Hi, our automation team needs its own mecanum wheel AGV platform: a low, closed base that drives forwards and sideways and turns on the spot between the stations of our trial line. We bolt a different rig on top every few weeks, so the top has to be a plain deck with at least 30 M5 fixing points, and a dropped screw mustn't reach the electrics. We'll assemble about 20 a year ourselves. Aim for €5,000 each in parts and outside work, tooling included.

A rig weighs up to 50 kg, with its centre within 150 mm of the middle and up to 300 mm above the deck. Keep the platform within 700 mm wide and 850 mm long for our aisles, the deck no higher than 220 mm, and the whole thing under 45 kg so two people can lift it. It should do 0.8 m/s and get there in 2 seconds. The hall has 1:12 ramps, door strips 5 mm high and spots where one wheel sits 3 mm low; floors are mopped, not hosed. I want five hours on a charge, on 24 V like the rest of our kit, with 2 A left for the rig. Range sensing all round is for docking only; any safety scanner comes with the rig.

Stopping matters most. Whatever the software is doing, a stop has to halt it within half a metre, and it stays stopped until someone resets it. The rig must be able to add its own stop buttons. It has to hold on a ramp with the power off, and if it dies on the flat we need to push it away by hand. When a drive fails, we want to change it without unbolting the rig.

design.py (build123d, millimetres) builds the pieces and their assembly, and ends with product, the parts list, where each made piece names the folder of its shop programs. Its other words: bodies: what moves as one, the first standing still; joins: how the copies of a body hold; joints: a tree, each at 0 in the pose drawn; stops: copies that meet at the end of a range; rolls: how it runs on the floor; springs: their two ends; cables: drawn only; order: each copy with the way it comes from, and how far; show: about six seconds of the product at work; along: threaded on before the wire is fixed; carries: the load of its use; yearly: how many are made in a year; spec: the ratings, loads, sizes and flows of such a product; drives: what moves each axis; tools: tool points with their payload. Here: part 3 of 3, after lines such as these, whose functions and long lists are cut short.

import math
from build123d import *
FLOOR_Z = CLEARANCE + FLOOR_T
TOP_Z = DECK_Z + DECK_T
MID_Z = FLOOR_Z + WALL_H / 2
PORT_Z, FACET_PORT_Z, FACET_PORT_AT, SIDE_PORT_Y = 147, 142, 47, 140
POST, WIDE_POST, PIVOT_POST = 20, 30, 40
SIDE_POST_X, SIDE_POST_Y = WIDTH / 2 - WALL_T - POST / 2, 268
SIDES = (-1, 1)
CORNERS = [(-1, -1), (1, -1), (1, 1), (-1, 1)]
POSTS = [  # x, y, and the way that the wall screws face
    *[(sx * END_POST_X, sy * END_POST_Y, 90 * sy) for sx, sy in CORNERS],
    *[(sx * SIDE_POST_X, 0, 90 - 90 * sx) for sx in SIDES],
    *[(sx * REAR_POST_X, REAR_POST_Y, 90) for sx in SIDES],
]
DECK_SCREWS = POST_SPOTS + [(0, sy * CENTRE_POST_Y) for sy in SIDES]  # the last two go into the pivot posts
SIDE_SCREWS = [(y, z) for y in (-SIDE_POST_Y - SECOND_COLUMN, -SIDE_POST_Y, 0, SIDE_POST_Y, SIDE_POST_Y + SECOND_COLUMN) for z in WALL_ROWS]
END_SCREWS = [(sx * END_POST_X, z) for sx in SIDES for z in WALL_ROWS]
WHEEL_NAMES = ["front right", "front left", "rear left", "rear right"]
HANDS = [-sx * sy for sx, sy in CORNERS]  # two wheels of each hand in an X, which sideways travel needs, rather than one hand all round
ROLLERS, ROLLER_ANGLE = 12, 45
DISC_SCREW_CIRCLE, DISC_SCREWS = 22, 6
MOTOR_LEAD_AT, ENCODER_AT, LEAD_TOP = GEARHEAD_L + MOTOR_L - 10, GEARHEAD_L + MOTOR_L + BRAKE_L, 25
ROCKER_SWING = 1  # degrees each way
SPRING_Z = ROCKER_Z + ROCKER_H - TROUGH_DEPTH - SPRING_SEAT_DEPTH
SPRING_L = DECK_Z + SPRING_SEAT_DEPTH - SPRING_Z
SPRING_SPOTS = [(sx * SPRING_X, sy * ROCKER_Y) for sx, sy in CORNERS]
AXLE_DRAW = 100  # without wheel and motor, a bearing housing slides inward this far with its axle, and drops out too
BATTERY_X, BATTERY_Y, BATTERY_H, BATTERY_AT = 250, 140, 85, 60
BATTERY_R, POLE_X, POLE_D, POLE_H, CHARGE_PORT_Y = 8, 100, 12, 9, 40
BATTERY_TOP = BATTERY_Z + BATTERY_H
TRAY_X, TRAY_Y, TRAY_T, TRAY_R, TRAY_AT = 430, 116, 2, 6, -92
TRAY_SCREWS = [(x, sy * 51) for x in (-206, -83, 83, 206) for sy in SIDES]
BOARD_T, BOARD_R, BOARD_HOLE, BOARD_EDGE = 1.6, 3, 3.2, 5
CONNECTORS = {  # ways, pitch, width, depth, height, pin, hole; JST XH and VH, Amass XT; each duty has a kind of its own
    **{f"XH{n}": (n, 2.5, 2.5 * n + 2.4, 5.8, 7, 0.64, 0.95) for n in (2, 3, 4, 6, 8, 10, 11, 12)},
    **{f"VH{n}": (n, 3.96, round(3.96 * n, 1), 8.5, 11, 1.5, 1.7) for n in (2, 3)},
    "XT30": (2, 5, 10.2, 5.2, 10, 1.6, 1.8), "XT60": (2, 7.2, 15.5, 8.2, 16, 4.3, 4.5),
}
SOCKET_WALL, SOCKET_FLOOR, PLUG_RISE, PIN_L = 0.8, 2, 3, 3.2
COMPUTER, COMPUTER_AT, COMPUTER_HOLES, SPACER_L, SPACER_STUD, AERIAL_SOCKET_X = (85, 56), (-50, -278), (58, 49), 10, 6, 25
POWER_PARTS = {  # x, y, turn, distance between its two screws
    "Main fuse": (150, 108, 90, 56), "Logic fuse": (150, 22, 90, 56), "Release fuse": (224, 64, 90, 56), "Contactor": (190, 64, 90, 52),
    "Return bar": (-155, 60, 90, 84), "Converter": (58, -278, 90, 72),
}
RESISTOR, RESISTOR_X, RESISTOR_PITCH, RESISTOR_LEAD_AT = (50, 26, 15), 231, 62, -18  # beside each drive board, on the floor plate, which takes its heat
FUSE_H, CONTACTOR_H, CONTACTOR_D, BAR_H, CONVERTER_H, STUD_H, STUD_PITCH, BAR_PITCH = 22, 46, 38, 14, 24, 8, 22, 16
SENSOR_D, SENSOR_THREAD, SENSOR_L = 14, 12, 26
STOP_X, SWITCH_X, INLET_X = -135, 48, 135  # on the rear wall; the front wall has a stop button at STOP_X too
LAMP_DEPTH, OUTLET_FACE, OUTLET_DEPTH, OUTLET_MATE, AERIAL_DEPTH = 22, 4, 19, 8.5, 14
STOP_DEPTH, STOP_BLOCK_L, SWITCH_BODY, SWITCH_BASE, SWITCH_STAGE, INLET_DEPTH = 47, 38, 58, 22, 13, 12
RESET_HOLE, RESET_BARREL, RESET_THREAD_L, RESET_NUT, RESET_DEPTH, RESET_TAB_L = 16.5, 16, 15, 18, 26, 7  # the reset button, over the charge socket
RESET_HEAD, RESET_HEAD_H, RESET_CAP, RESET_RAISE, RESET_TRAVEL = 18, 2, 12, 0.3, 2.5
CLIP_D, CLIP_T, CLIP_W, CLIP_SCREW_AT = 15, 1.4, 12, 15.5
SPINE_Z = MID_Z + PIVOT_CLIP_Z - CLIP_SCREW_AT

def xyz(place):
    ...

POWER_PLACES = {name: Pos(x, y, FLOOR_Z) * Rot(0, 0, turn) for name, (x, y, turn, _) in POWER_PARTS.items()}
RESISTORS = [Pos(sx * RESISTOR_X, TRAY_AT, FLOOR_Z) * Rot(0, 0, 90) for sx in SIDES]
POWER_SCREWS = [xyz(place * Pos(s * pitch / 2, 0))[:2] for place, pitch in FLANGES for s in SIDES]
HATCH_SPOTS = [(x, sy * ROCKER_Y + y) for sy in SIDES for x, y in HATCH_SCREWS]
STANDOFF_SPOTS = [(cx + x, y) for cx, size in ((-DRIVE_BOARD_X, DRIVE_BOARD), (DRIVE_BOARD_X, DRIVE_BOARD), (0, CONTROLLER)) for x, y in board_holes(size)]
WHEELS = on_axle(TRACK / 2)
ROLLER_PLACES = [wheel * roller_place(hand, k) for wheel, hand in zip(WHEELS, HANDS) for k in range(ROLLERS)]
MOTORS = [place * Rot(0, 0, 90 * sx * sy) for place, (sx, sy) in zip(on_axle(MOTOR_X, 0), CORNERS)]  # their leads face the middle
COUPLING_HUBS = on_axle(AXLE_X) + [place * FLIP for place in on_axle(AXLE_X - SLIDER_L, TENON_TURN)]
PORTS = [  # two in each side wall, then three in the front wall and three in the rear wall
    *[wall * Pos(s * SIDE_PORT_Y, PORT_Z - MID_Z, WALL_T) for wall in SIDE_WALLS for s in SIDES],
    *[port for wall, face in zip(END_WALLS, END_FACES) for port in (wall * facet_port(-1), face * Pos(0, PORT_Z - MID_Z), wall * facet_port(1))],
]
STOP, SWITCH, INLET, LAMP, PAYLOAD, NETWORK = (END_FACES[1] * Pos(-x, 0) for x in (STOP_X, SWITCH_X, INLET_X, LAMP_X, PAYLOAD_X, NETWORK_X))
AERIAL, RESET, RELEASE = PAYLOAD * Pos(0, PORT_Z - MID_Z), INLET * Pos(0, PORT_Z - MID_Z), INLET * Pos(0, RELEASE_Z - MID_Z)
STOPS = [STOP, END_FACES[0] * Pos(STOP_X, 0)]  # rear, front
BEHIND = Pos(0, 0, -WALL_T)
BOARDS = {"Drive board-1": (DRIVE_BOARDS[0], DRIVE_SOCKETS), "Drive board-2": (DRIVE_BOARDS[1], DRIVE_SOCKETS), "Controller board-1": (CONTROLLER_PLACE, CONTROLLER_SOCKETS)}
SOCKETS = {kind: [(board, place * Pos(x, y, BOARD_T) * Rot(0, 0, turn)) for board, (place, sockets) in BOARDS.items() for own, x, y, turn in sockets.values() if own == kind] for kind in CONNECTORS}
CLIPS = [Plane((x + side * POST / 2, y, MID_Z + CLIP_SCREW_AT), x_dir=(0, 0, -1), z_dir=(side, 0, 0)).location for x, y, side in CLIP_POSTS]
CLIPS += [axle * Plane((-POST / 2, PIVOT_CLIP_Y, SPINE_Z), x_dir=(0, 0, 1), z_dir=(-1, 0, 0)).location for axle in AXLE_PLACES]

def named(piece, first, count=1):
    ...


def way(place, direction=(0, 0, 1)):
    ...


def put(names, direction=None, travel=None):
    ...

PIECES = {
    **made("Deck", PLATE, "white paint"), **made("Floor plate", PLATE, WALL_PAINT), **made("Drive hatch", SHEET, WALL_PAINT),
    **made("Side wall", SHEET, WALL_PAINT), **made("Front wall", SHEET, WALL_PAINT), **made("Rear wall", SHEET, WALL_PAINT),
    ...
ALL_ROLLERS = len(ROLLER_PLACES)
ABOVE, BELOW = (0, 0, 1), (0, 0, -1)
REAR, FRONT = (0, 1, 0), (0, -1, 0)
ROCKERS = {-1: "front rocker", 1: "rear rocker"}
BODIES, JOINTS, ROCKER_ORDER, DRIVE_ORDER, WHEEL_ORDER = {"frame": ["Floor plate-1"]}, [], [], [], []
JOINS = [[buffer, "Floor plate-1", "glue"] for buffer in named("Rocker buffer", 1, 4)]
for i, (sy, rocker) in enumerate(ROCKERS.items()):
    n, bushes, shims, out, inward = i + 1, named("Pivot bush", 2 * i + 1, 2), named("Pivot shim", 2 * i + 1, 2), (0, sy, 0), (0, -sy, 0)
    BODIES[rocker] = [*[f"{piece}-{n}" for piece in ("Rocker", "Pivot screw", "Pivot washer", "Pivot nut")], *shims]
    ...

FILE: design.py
for i, (name, hand, wheel, (sx, sy)) in enumerate(zip(WHEEL_NAMES, HANDS, WHEELS, CORNERS)):
    n, m, first = i + 1, i + 5, i * ROLLERS + 1
    out, inward, carrier = (sx, 0, 0), (-sx, 0, 0), ROCKERS[sy]
    gear_motor = [f"{piece}-{n}" for piece in ("Gearhead", "Motor", "Brake", "Encoder")]
    BODIES[carrier] += [
        f"Bearing housing-{n}", f"Motor bracket-{n}", *gear_motor, *[f"{piece}-{k}" for piece in ("Bearing outer ring", "Bore circlip") for k in (n, m)],
        *[copy for piece in ("Housing screw", "Bracket screw", "Motor screw") for copy in named(piece, 4 * i + 1, 4)],
    ]
    discs = named("Left wheel disc" if hand < 0 else "Right wheel disc", 1 + 2 * HANDS[:i].count(hand), 2)
    disc_screws = named("Disc screw", 2 * DISC_SCREWS * i + 1, 2 * DISC_SCREWS)
    BODIES[f"{name} wheel"] = [
        *[f"{piece}-{n}" for piece in ("Wheel hub", "Axle", "Dowel", "Wheel key", "Locating ring", "End cap", "End screw", "Shaft circlip", "Coupling slider", "Gearhead shaft")],
        *[f"{piece}-{k}" for piece in ("Bearing inner ring", "Coupling key", "Coupling hub", "Set screw") for k in (n, m)], *discs, *disc_screws,
        *[copy for piece in ("Roller tube", "Roller screw", "Roller nut", "Roller washer") for copy in named(piece, first, ROLLERS)],
        *named("Roller washer", first + ALL_ROLLERS, ROLLERS),
    ]
    JOINTS.append({"name": name, "type": "hinge", "on": carrier, "moves": f"{name} wheel", "at": xyz(wheel), "axis": [1, 0, 0]})
    JOINS += [[f"Bearing inner ring-{k}", f"Axle-{n}", "press"] for k in (n, m)]

    def coupling(k):
        hub = COUPLING_HUBS[k - 1]
        return [put(f"Coupling key-{k}", way(hub, (1, 0, 0)), 6), put(f"Coupling hub-{k}", way(hub, BELOW), 20), put(f"Set screw-{k}", way(hub, (-1, 0, 0)), 12)]

    DRIVE_ORDER += [  # through the floor's bay, as in a repair
        {"group": f"{name} axle", "steps": [
            put(f"Bearing housing-{n}"), put(f"Bore circlip-{n}", out, 16), put([f"Bearing outer ring-{n}", f"Bearing inner ring-{n}"], out, 16), put(f"Bore circlip-{m}", out, 8),
            put(f"Axle-{n}", inward, 100), put([f"Bearing outer ring-{m}", f"Bearing inner ring-{m}"], inward, 30), put(f"Shaft circlip-{n}", inward, 22),
            *coupling(n), put(f"Coupling slider-{n}", inward, 8)]},
        {"put": [f"@{name} axle"], "path": [[-sx * AXLE_DRAW, 0, 0], [0, 0, -60]]}, put(named("Housing screw", 4 * i + 1, 4), BELOW, 66),
        {"group": f"{name} motor", "steps": [
            put(f"Motor bracket-{n}"), put([*gear_motor, f"Gearhead shaft-{n}"], inward, 30),
            put(named("Motor screw", 4 * i + 1, 4), out, 16), *coupling(m)]},
        put(f"@{name} motor", BELOW, 60), put(named("Bracket screw", 4 * i + 1, 4), BELOW, 66),
    ]
    steps = [put(f"Wheel hub-{n}"), put(f"Dowel-{n}", out, 40), put(discs[0], inward, 12), put(disc_screws[:DISC_SCREWS], inward, 20),
             put(discs[1], out, 12), put(disc_screws[DISC_SCREWS:], out, 20)]
    for k in range(first, first + ROLLERS):
        roller = ROLLER_PLACES[k - 1]
        BODIES[f"roller {k}"] = [f"Roller core-{k}", f"Roller tread-{k}"]
        JOINTS.append({"name": f"roller {k}", "type": "hinge", "on": f"{name} wheel", "moves": f"roller {k}", "at": xyz(roller), "axis": way(roller)})
        JOINS += [[f"Roller tread-{k}", f"Roller core-{k}", "overmould"], *[[f"Roller washer-{j}", f"Roller tube-{k}", "press"] for j in (k, k + ALL_ROLLERS)]]
        WHEEL_ORDER.append({"group": f"roller {k}", "steps": [  # the tread is moulded round its core, not put on from the side
            put(f"Roller core-{k}"), put(f"Roller tread-{k}", way(roller, (1, 0, 0)), 20), put(f"Roller tube-{k}", way(roller), 50),
            put(f"Roller washer-{k}", way(roller), 8), put(f"Roller washer-{k + ALL_ROLLERS}", way(roller, BELOW), 8)]})
        steps += [put(f"@roller {k}", way(roller, (1, 0, 0)), 30), put(f"Roller screw-{k}", way(roller), 62), put(f"Roller nut-{k}", way(roller, BELOW), 8)]
    WHEEL_ORDER += [{"group": f"{name} wheel", "steps": steps}, put(f"Locating ring-{n}", out, 55), put(f"Wheel key-{n}", way(wheel, (1, 0, 0)), 6),
                    put(f"@{name} wheel", out, 50), put(f"End cap-{n}", out, 14), put(f"End screw-{n}", out, 24)]

PLUGS = [f"{kind} plug-{k + 1}" for kind, places in SOCKETS.items() for k in range(len(places))]
ON_BOARD = {board: [f"{kind} socket-{k + 1}" for kind, places in SOCKETS.items() for k, (own, _) in enumerate(places) if own == board] for board in BOARDS}
JOINS += [[socket, board, "solder"] for board, sockets in ON_BOARD.items() for socket in sockets]
JOINS += [[plug, plug.replace("plug", "socket"), "press"] for plug in PLUGS]  # pushed in by hand, and held by its contacts and a friction latch
JOINS += [[standoff, "Electronics tray-1", "press"] for standoff in named("Standoff", 1, len(STANDOFF_SPOTS))]  # self-clinching: the sheet flows into a groove under a head that is left out
JOINS += [[pad, "Battery-1", "glue"] for pad in named("Battery pad", 1, 4)] + [[pad, "Electronics tray-1", "glue"] for pad in named("Heat pad", 1, 4)]  # self-adhesive
BODIES |= {"stop button": ["Stop button head-1"], "front stop button": ["Stop button head-2"], "switch knob": ["Main switch knob-1"], "reset button": ["Reset button cap-1"]}
JOINTS += [
    {"name": "stop button", "type": "slide", "on": "frame", "moves": "stop button", "at": xyz(STOP), "axis": [0, -1, 0], "range": [0, 5], "holds_by": ["Stop button head-1", "Stop button body-1"]},
    {"name": "main switch", "type": "hinge", "on": "frame", "moves": "switch knob", "at": xyz(SWITCH), "axis": [0, -1, 0], "range": [0, 90], "holds_by": ["Main switch knob-1", "Main switch body-1"]},
    {"name": "reset button", "type": "slide", "on": "frame", "moves": "reset button", "at": xyz(RESET), "axis": [0, -1, 0], "range": [0, RESET_TRAVEL], "holds_by": "hand"},
    {"name": "front stop button", "type": "slide", "on": "frame", "moves": "front stop button", "at": xyz(STOPS[1]), "axis": [0, 1, 0], "range": [0, 5], "holds_by": ["Stop button head-2", "Stop button body-2"]},
]


def sensors(first, count):
    return [step for k in range(first, first + count) for step in (put(f"Range sensor-{k}", way(PORTS[k - 1]), 30), put(f"Sensor nut-{k}", way(PORTS[k - 1], BELOW), 28))]


POST_ORDER = [step for k, name in enumerate(named("Wide post", 1, 4) + named("Post", 1, len(POSTS))) for step in (put(name, ABOVE, 130), put(f"Floor screw-{k + 1}", BELOW, 34))]
ORDER = [  # the floor plate is held by its edges, open to both sides
    put("Floor plate-1"), put(named("Rocker buffer", 1, 4), ABOVE, 10), *POST_ORDER, *ROCKER_ORDER,
    *[put(f"{piece}-{k + 1}", way(clip), 14) for k, clip in enumerate(CLIPS) for piece in ("Cable clip", "Clip screw")],
    *[{"group": board, "steps": [put(board), put(sockets, ABOVE, 8)]} for board, sockets in ON_BOARD.items()],
    {"group": "electronics", "steps": [put("Electronics tray-1"), put(named("Standoff", 1, len(STANDOFF_SPOTS)), BELOW, 14), put(named("Heat pad", 1, 4), ABOVE, 10),
                                       *[put(f"@{board}", ABOVE, 20) for board in BOARDS], put(named("Board screw", 1, len(STANDOFF_SPOTS)), ABOVE, 10)]},
    {"put": ["@electronics"], "path": [[0, 0, 10], [0, 14, 0], [0, 0, 120]]}, put(named("Tray screw", 1, len(TRAY_SCREWS)), ABOVE, 14),
    put([f"{name}-1" for name in POWER_PARTS] + named("Braking resistor", 1, 2), ABOVE, 130), put(named("Flange screw", 1, len(POWER_SCREWS)), ABOVE, 16),
    put(named("Spacer", 1, 4), ABOVE, 10), put("Computer-1", ABOVE, 120), put(named("Computer screw", 1, 4), ABOVE, 10),
    *[step for i, sx in enumerate(SIDES) for step in (
        {"group": f"side wall {i + 1}", "steps": [put(f"Side wall-{i + 1}"), *sensors(2 * i + 1, 2)]},
        put(f"@side wall {i + 1}", (sx, 0, 0), 60), put(named("Wall screw", len(SIDE_SCREWS) * i + 1, len(SIDE_SCREWS)), (sx, 0, 0), 12))],
    {"group": "front wall", "steps": [
        put("Front wall-1"), *sensors(5, 3),
        put(["Stop button body-2", "Stop button head-2"], FRONT, 20), put("Stop button nut-2", REAR, 16), put("Stop button contacts-2", REAR, 20)]},
    put("@front wall", FRONT, 80), put(named("Wall screw", 2 * len(SIDE_SCREWS) + 1, len(END_SCREWS)), FRONT, 12),
    {"group": "rear wall", "steps": [
        put("Rear wall-1"), *sensors(8, 3),
        put(["Stop button body-1", "Stop button head-1"], REAR, 20), put("Stop button nut-1", FRONT, 16), put("Stop button contacts-1", FRONT, 20),
        put("Main switch body-1", FRONT, 20), put("Main switch plate-1", REAR, 10), put(named("Switch screw", 1, 4), REAR, 20), put("Main switch knob-1", REAR, 20),
        put(["Reset button body-1", "Reset button cap-1"], REAR, 36), put("Reset button nut-1", FRONT, 34),
        put("Charge socket-1", FRONT, 16), put("Charge socket nut-1", REAR, 12),
        put(["Payload socket-1", "Network socket-1", "Release socket-1", "Status lamp-1", "Aerial-1"], REAR, 26),
        put([*named("Socket nut", 1, 3), "Lamp nut-1", "Aerial nut-1"], FRONT, 24), put(["Stop loop plug-1", "Release loop plug-1"], REAR, 12)]},
    put("@rear wall", REAR, 80), put(named("Wall screw", 2 * len(SIDE_SCREWS) + len(END_SCREWS) + 1, len(END_SCREWS)), REAR, 12),
    *DRIVE_ORDER, put(named("Drive hatch", 1, 2), BELOW, 10), put(named("Hatch screw", 1, len(HATCH_SPOTS)), BELOW, 14),
    *WHEEL_ORDER,
    put("Battery-1", ABOVE, 130), put(named("Battery pad", 1, 4), ABOVE, 10), put(named("Battery strap", 1, 2), ABOVE, 130), put(named("Strap screw", 1, 4), ABOVE, 14),
    put(PLUGS, ABOVE, 10),  # the harness lies over the pack and its straps; the pack's poles are connected last
    put(named("Rocker spring", 1, 4), ABOVE, 80), put("Deck-1", ABOVE, 20), put(named("Deck screw", 1, len(DECK_SCREWS)), ABOVE, 44),
]

def cable(d, colour, *corners, start="frame"):
    """Straight from corner to corner, with bends of four diameters' radius, or what the runs leave."""
    points = [Vector(corner) for corner in corners]
    runs = [b - a for a, b in zip(points, points[1:])]
    halves = [math.tan(math.radians(a.get_angle(b)) / 2) for a, b in zip(runs, runs[1:])]
    radii = [min(4 * d, run.length / (a + b + 0.01)) for run, a, b in zip(runs, [0, *halves], [*halves, 0])]
    through = [(points[0], runs[0])]
    for k, half in enumerate(halves):
        back = half * min(radii[k], radii[k + 1])
        for point, run in ((points[k + 1] - runs[k].normalized() * back, runs[k]), (points[k + 1] + runs[k + 1].normalized() * back, runs[k + 1])):
            if (point - through[-1][0]).length > 1:
                through.append((point, run))
    through = through[:-1] if (points[-1] - through[-1][0]).length < 1 else through
    through.append((points[-1], runs[-1]))
    return {"d": d, "finish": f"{colour} rubber", "through": [["frame" if k else start, [round(v, 2) for v in point], [round(v, 4) for v in run.normalized()]] for k, (point, run) in enumerate(through)]}


def down_to(place, z):
    """The last two corners of a cable that comes down on a terminal from height z."""
    return (*xyz(place)[:2], z), xyz(place)


def up_from(place, z):
    return down_to(place, z)[::-1]


def plug(board, reference, along=0):
    place, sockets = BOARDS[board]
    kind, x, y, turn = sockets[reference]
    return place * Pos(x, y, BOARD_T + CONNECTORS[kind][4] + PLUG_RISE) * Rot(0, 0, turn) * Pos(along, 0)


def control(number, along=0):
    return plug("Controller board-1", f"J{number}", along)


def stud(part, height, x, y=0):
    return POWER_PLACES[part] * Pos(x, y, height + STUD_H)


LANE_R = 4.8  # cables lie side by side in the clips, one in the middle and six round it
LANES = [(0, 0)] + [(LANE_R * math.sin(math.radians(a)), LANE_R * math.cos(math.radians(a))) for a in range(0, 360, 60)]
CLIP_OFF = POST / 2 + CLIP_T + CLIP_D / 2
LOW_Z, HIGH_Z = 96, 112  # levels of the cables above the boards
CROSS_Y = -24  # the lane between battery and boards


def lane(sx, k, y):
    """Lane k along the wall on side sx; lane 1 is the top one, and 2 and 3 lie inboard."""
    return (sx * (SIDE_POST_X - CLIP_OFF - LANES[k][0]), y, MID_Z + CLIP_SCREW_AT + LANES[k][1])


def spine(k, y, sy=1):
    """Lane k through the clip on the rear pivot post and on over the battery, or through the front one's for sy = -1."""
    return (LANES[k][0] - sy * CLIP_OFF, y, SPINE_Z + LANES[k][1])


def behind(place, depth, free=16):
    """The first two corners of a lead that leaves the back of a part in a wall."""
    return [xyz(place * Pos(0, 0, -depth - out)) for out in (0, free)]


def from_lane(sx, k, place):
    corner = lane(sx, k, place.position.Y)
    return corner, *down_to(place, corner[2])


def sensor_lead(k, free=16):
    return behind(PORTS[k], SENSOR_L, free)


def from_motor(k, at, z):
    """The first three corners of a lead that leaves a motor's side and rises to z."""
    return xyz(MOTORS[k] * Pos(-LEAD_TOP, 0, -at)), *up_from(MOTORS[k] * Pos(-LEAD_TOP - 17, 0, -at), z)


# Supply rails
# - Battery, 25.6 V, 30 A fuse: plus pole, main fuse, main switch, contactor; 4 mm2. The minus pole goes to the return bar.
# - Drives, 25.6 V, 10 A rated and 26 A peak: contactor and return bar to each drive board's J1 (XT60, minus on pin 1); 2.5 mm2, 13 A peak each.
#   Each board has a 15 A fuse. If the pack can't take the braking energy, a comparator switches the board's braking resistor (J5, VH; 2 x 1 mm2) on at 31 V and off at 30:
#   6.6 A and 204 W against 184 W of two motors at their limit, and 33 W at most down the ramp. A 3 A fuse keeps it to its 50 W, and clears a shorted switch.
#   The controller charges both boards through 22 ohms before it closes the contactor, and reads their voltage: one that stays up shows a welded contact.
# - Logic, 25.6 V, 3.9 A through a 5 A fuse ahead of the contactor: converter, and from its input terminals the controller's J19 (VH); 1 mm2.
# - Payload, 25.6 V, 2 A through a self-resetting fuse on the controller: J21 to the payload socket; 8 x 0.25 mm2, two cores a pole.
# - 5 V 5 A from the converter: computer. 5 V 1 A and 3.3 V, made on the controller: sensors, encoders, processor.
# - Charge, 29.2 V 5 A: charge socket to the battery's fused charge port. The charger's plug joins the third pin to minus; a three-core lead takes all three to J22.
# - Brake release, 25.6 V, 0.9 A through a 2 A fuse of its own ahead of the contactor, to J22; 0.5 mm2. The charger feeds it too, if the pack is flat.
# Loads and inputs; all XH leads are 0.25 mm2
# - Motors, 1.1 ohms, 1.27 N m/A at the wheel: J2 and J3 (XT30) of the drive board on their side; 2 x 1 mm2. 2.5 A at 3 N m; the bridges limit them to 6.5 A, 8 N m.
# - Brakes, 24 V 5 W, and encoders: one six-core lead from each motor to J11 to J14. Without current each brake holds 6.5 N m at the wheel, and a 48 V clamp drops it in 20 ms.
#   At any heading, with the load anywhere in its zone and a grip of 0.6, they hold 155 N or more, against 72 N of the laden 88 kg on its steepest ramp, 1:12.
#   From full speed they stop it in 0.22 m on the level and 0.36 m down that ramp, and it runs 0.02 m while they fall.
#   They shouldn't tip it: as the trailing wheels unload, the leading pair's 180 N is left, with the gears' friction 77 N m against 89 that restore.
# - Drive boards' signals, faults and voltages: controller J15 and J16 to J4. Range sensors: J1 to J10. Computer's serial link: J20. Network socket and aerial: computer.
# - Stop: two loops run through the payload socket (J21) and then through two contacts of each stop button (J17). One feeds the contactor's coil (J18), the other the
#   brakes' coils, and either one shuts the bridges off and lets the brakes fall through a logic gate, whatever the processor does.
#   An open loop, a charger's plug or a loss of supply also clears a latch, which keeps contactor, bridges and brakes off until the reset button (J22) is pressed and let go.
#   Further buttons on the payload, or a radio stop, take the place of the stop loop plug. Status lamp: a two-core lead to pins 9 and 10 of J17.
# - Release socket: a four-core lead to J22. Its loop plug closes the contactor's loop over pins 1 and 2. The hand-held button takes the plug's place, leaves that loop open,
#   and while it is pressed lifts all four brakes over pins 3 and 4, without logic fuse, processor or stop loops.
SENSOR_LEAD, SIGNAL_LEAD, MOTOR_LEAD, MAIN_WIRE, DRIVE_WIRE, LOGIC_WIRE = 3, 3.5, 4.6, 4.5, 3.5, 2.5
ONE_CORE, FOUR_CORES, SIX_CORES, EIGHT_CORES, TWELVE_CORES, PATCH_LEAD, COAX = 1.4, 4, 4.5, 5.2, 6, 4, 1.8
POLE_Z = BATTERY_TOP + POLE_H / 2
SWITCH_TERMINALS = [xyz(SWITCH * BEHIND * Pos(2 - SWITCH_BODY / 2, SWITCH_BODY / 4, -SWITCH_BASE - k * SWITCH_STAGE)) for k in (0.5, 1.5)]
STOP_TERMINAL = xyz(STOP * Pos(9.85, 14, 8 - STOP_DEPTH))
FRONT_TERMINAL = xyz(STOPS[1] * Pos(-9.85, 10, 5 - STOP_DEPTH))
INLET_TERMINAL = xyz(INLET * BEHIND * Pos(0, 0, -INLET_DEPTH))
CONTACTOR_IN, CONTACTOR_OUT = (stud("Contactor", CONTACTOR_H, s * STUD_PITCH / 2) for s in (1, -1))
RETURNS = [stud("Return bar", BAR_H, k * BAR_PITCH) for k in (-1.5, -0.5, 0.5, 1.5)]
COMPUTER_HEADER = Pos(*COMPUTER_AT, FLOOR_Z + SPACER_L + BOARD_T + STUD_H) * Pos(0, COMPUTER_HOLES[1] / 2)
NETWORK_PORT, AERIAL_PORT = (Pos(*COMPUTER_AT, FLOOR_Z + SPACER_L + BOARD_T) * Pos(x, 0, z) for x, z in ((-53.5, 7.5), (AERIAL_SOCKET_X, 3)))
MINUS, PLUS = (s * CONNECTORS["XT60"][1] / 2 for s in SIDES)
CABLES = [
    cable(MAIN_WIRE, "red", (POLE_X + POLE_D / 2, BATTERY_AT, POLE_Z), (128, BATTERY_AT, POLE_Z), *down_to(stud("Main fuse", FUSE_H, -STUD_PITCH / 2), POLE_Z)),
    cable(MAIN_WIRE, "red", *up_from(stud("Main fuse", FUSE_H, STUD_PITCH / 2), 131), (196, 150, 131), lane(1, 3, 170), lane(1, 3, 292), (196, *SWITCH_TERMINALS[1][1:]), SWITCH_TERMINALS[1]),
    cable(MAIN_WIRE, "red", SWITCH_TERMINALS[0], (200, *SWITCH_TERMINALS[0][1:]), lane(1, 0, 296), lane(1, 0, 165), (210, 125, 137), *down_to(CONTACTOR_IN, 137)),
    cable(MAIN_WIRE, "black", (-POLE_X - POLE_D / 2, BATTERY_AT, POLE_Z), (-128, BATTERY_AT, POLE_Z), *down_to(RETURNS[3], POLE_Z)),
    cable(DRIVE_WIRE, "red", *up_from(CONTACTOR_OUT * Pos(0, -2), 120), (190, 10, 120), (190, -50, LOW_Z), *down_to(plug("Drive board-2", "J1", PLUS), LOW_Z)),
    cable(DRIVE_WIRE, "red", *up_from(CONTACTOR_OUT * Pos(0, 2), 126), (170, 5, 126), (170, CROSS_Y, LOW_Z), (-165, CROSS_Y, LOW_Z), (-165, -80, LOW_Z), *down_to(plug("Drive board-1", "J1", PLUS), LOW_Z)),
    cable(DRIVE_WIRE, "black", *up_from(RETURNS[1], 102), (-192, 0, 102), (-192, -66, 102), *down_to(plug("Drive board-1", "J1", MINUS), 102)),
    cable(DRIVE_WIRE, "black", *up_from(RETURNS[0], 91), (-155, CROSS_Y, 91), (165, CROSS_Y, 91), (165, -80, 91), *down_to(plug("Drive board-2", "J1", MINUS), 91)),
    cable(LOGIC_WIRE, "red", *up_from(CONTACTOR_IN * Pos(0, 4), 118), (150, 75, 118), *down_to(stud("Logic fuse", FUSE_H, STUD_PITCH / 2), 118)),
    cable(LOGIC_WIRE, "red", *up_from(stud("Logic fuse", FUSE_H, -STUD_PITCH / 2), 105), (150, CROSS_Y, 105), (60, CROSS_Y, 105), spine(2, CROSS_Y, -1), spine(2, -222, -1), *down_to(stud("Converter", CONVERTER_H, 10, -24), 122)),
    cable(LOGIC_WIRE, "black", *up_from(RETURNS[2], 108), (-135, 30, 108), (-135, CROSS_Y, 108), (-5, CROSS_Y, 108), spine(0, -45, -1), spine(0, -240, -1), *down_to(stud("Converter", CONVERTER_H, -10, -24), 130)),
    cable(MOTOR_LEAD, "black", *up_from(stud("Converter", CONVERTER_H, 0, -24), 108), spine(3, -222, -1), spine(3, -160, -1), *down_to(control(19), 120)),
    cable(MOTOR_LEAD, "black", *up_from(stud("Converter", CONVERTER_H, 0, 24), 100), *down_to(COMPUTER_HEADER * Pos(20, 0), 100)),
    cable(SENSOR_LEAD, "grey", *up_from(COMPUTER_HEADER * Pos(10, 0), 120), spine(5, -215, -1), spine(5, -156, -1), *down_to(control(20), 120)),
    cable(SIGNAL_LEAD, "black", *up_from(control(18), 102), (60, -36, 102), (104, -36, 102), (132, -16, 124), (132, 64, 124), *down_to(stud("Contactor", CONTACTOR_H, 0, 13), 124)),
    cable(FOUR_CORES, "yellow", STOP_TERMINAL, (-198, *STOP_TERMINAL[1:]), lane(-1, 4, 294), lane(-1, 4, -14), (-204, -35, HIGH_Z), (-60, -35, HIGH_Z), *down_to(control(17, -10), HIGH_Z)),
    cable(FOUR_CORES, "yellow", FRONT_TERMINAL, (-198, *FRONT_TERMINAL[1:]), lane(-1, 0, -292), lane(-1, 0, -135), (-45, -135, 125), *down_to(control(17, -3), 125)),
    cable(SIGNAL_LEAD, "grey", *behind(LAMP, LAMP_DEPTH, 14), (-72, 302, 114), (-54, 262, 126), spine(5, 228), *down_to(control(17, 5), spine(5, 0)[2])),
    cable(EIGHT_CORES, "yellow", *behind(PAYLOAD, OUTLET_DEPTH, 30), spine(4, 235), spine(4, -30), *down_to(control(21), 124)),
    cable(PATCH_LEAD, "blue", *behind(NETWORK, OUTLET_DEPTH, 30), spine(2, 230), spine(2, 0), (0, -45, 148), spine(1, -90, -1), spine(1, -232, -1), (-124, -245, 110),
          *down_to(NETWORK_PORT * Pos(-20.5, 0), 110), xyz(NETWORK_PORT)),
    cable(COAX, "black", *behind(AERIAL, AERIAL_DEPTH), (-45, 280, 140), spine(6, 225), spine(6, -50), spine(6, -155, -1), spine(6, -222, -1), *down_to(AERIAL_PORT, 120)),
    cable(MOTOR_LEAD, "black", INLET_TERMINAL, (INLET_X, 310, MID_Z), (196, 310, MID_Z), lane(1, 4, 296), lane(1, 4, 250), (200, 236, 112), (165, 228, 130), (135, 150, POLE_Z),
          (135, BATTERY_AT + CHARGE_PORT_Y, POLE_Z), (POLE_X + POLE_D / 2, BATTERY_AT + CHARGE_PORT_Y, POLE_Z)),
    cable(SIGNAL_LEAD, "black", *behind(INLET * BEHIND * Pos(4, 0), INLET_DEPTH), (124, 275, 122), spine(0, 275), spine(0, -20), *down_to(control(22, 6), 128)),
    *[cable(ONE_CORE, "blue", *behind(RESET * Pos(4 * s, 0), RESET_DEPTH + RESET_TAB_L, 48 - 2 * s), (10, 246 + 2 * s, 150),
            *[xyz(Pos(spine(1, y)) * Pos(-s, 0)) for y in (232 + s, -25)], *down_to(control(22, -1.25 * s), 134)) for s in SIDES],
    cable(FOUR_CORES, "yellow", *behind(RELEASE, OUTLET_DEPTH, 66), (70, 245, 105), (14, 240, 134), spine(3, 226), spine(3, -18), *down_to(control(22, -7.5), 120)),
    cable(LOGIC_WIRE, "red", *up_from(CONTACTOR_IN * Pos(0, -4), 114), *down_to(stud("Release fuse", FUSE_H, STUD_PITCH / 2), 114)),
    cable(LOGIC_WIRE, "red", *up_from(stud("Release fuse", FUSE_H, -STUD_PITCH / 2), 98), (216, 10, 92), (200, -30, 84), (60, -30, 84), *down_to(control(22, 11), 84)),
    cable(SENSOR_LEAD, "grey", *sensor_lead(5), (135, -308, PORT_Z), (165, -308, 120), (198, -308, 120), lane(1, 0, -292), lane(1, 0, -135), (90, -135, 136), *down_to(control(10), 136)),
    cable(SENSOR_LEAD, "grey", *sensor_lead(8, 70), (-160, 254, PORT_Z), (-208, 222, PORT_Z), (-218, 195, 139), lane(-1, 6, 165), *from_lane(-1, 6, control(1))),
]
for i, sx in enumerate(SIDES):
    board = f"Drive board-{i + 1}"
    front, rear = (CORNERS.index((sx, sy)) for sy in SIDES)
    front_side, rear_side, front_facet, rear_facet = ((1, 0, 4, 9), (2, 3, 6, 7))[i]
    front_socket, rear_socket = (("J2", "J3"), ("J3", "J2"))[i]
    first = (2, 6)[i]
    CABLES += [  # the motors' leads rise freely for 30 or more, and so follow the rockers, which move them by 2
        cable(MOTOR_LEAD, "black", *from_motor(front, MOTOR_LEAD_AT, HIGH_Z), *down_to(plug(board, front_socket), HIGH_Z), start=ROCKERS[-1]),
        cable(SIX_CORES, "grey", *from_motor(front, ENCODER_AT, 102), *down_to(control(11 + front), 102), start=ROCKERS[-1]),
        cable(MOTOR_LEAD, "black", *from_motor(rear, MOTOR_LEAD_AT, HIGH_Z), (sx * 195, 143, HIGH_Z), lane(sx, 3, 110), *from_lane(sx, 3, plug(board, rear_socket)), start=ROCKERS[1]),
        cable(SIX_CORES, "grey", *from_motor(rear, ENCODER_AT, 120), (sx * 195, 143, 120), lane(sx, 2, 110), lane(sx, 2, -44), (sx * 90, -44, 118), *down_to(control(11 + rear), 118), start=ROCKERS[1]),
        cable(MOTOR_LEAD, "white", *up_from(RESISTORS[i] * Pos(RESISTOR_LEAD_AT, 0, RESISTOR[2] + 2), LOW_Z), (sx * 180, TRAY_AT + RESISTOR_LEAD_AT, LOW_Z), *down_to(plug(board, "J5"), LOW_Z)),
        cable(TWELVE_CORES, "grey", *up_from(control(15 + i), LOW_Z), (sx * 81, TRAY_AT - 12, LOW_Z), *down_to(plug(board, "J4"), LOW_Z)),
        cable(SENSOR_LEAD, "grey", *sensor_lead(rear_facet), (sx * 194, 245, FACET_PORT_Z), (sx * 230, 222, 138), (sx * 230, 195, 123), lane(sx, 5, 165), *from_lane(sx, 5, control(first))),
        cable(SENSOR_LEAD, "grey", *sensor_lead(rear_side), (sx * 208, 100, PORT_Z), lane(sx, 1, 50), *from_lane(sx, 1, control(first + 1))),
        cable(SENSOR_LEAD, "grey", *sensor_lead(front_side, 60), *down_to(control(first + 2), PORT_Z)),
        cable(SENSOR_LEAD, "grey", *sensor_lead(front_facet, 30), (sx * 166, -294, 136), (sx * 190, -316, 130), lane(sx, 1, -296), *from_lane(sx, 1, control(first + 3))),
    ]

FREE_ROLLERS = {f"roller {k + 1}": 360 for k in range(ALL_ROLLERS)}

product = {
    "name": "Mecanum wheel AGV platform",
    "yearly": 20,
    "pieces": PIECES,
    "bodies": BODIES,
    "joins": JOINS,
    "joints": JOINTS,
    "stops": [{"joint": ROCKERS[sy], "at": sx * ROCKER_SWING, "between": [f"Bearing housing-{i + 1}", f"Rocker buffer-{i + 1}"]} for i, (sx, sy) in enumerate(CORNERS)],
    "springs": [{"copy": f"Rocker spring-{i + 1}", "from": [ROCKERS[sy], [*spot, SPRING_Z]], "to": ["frame", [*spot, SPRING_Z + SPRING_L]]} for i, (spot, (_, sy)) in enumerate(zip(SPRING_SPOTS, CORNERS))],
    "drives": [{"joint": name, "by": [f"Gearhead-{i + 1}", f"Gearhead shaft-{i + 1}"], "rated": 3, "peak": 8, "speed": 750, "brake": True} for i, name in enumerate(WHEEL_NAMES)],
    "rolls": {"along": [0, -1, 0], "wheels": [[name, *named("Roller tread", i * ROLLERS + 1, ROLLERS)] for i, name in enumerate(WHEEL_NAMES)]},  # it also runs sideways and turns on the spot
    "tools": [{"on": "Deck-1", "at": [0, 0, TOP_Z], "payload_kg": 50}],  # its centre within 150 of the middle and 300 above the deck
    "carries": [{"on": ["Deck-1"], "newtons": 490}],
    "cables": CABLES,
    "order": ORDER,
    "show": [{"move": {"roll": 700}, "seconds": 2}, {"move": {"roll": -300}, "seconds": 2.5}, {"move": {"roll": 0, **FREE_ROLLERS}, "seconds": 1.2}, {"move": {"stop button": 5}, "seconds": 0.3}],
    "spec": {"size": [612, None, TOP_Z], "grams": 38500, "volts": 24, "run_hours": 5},
}
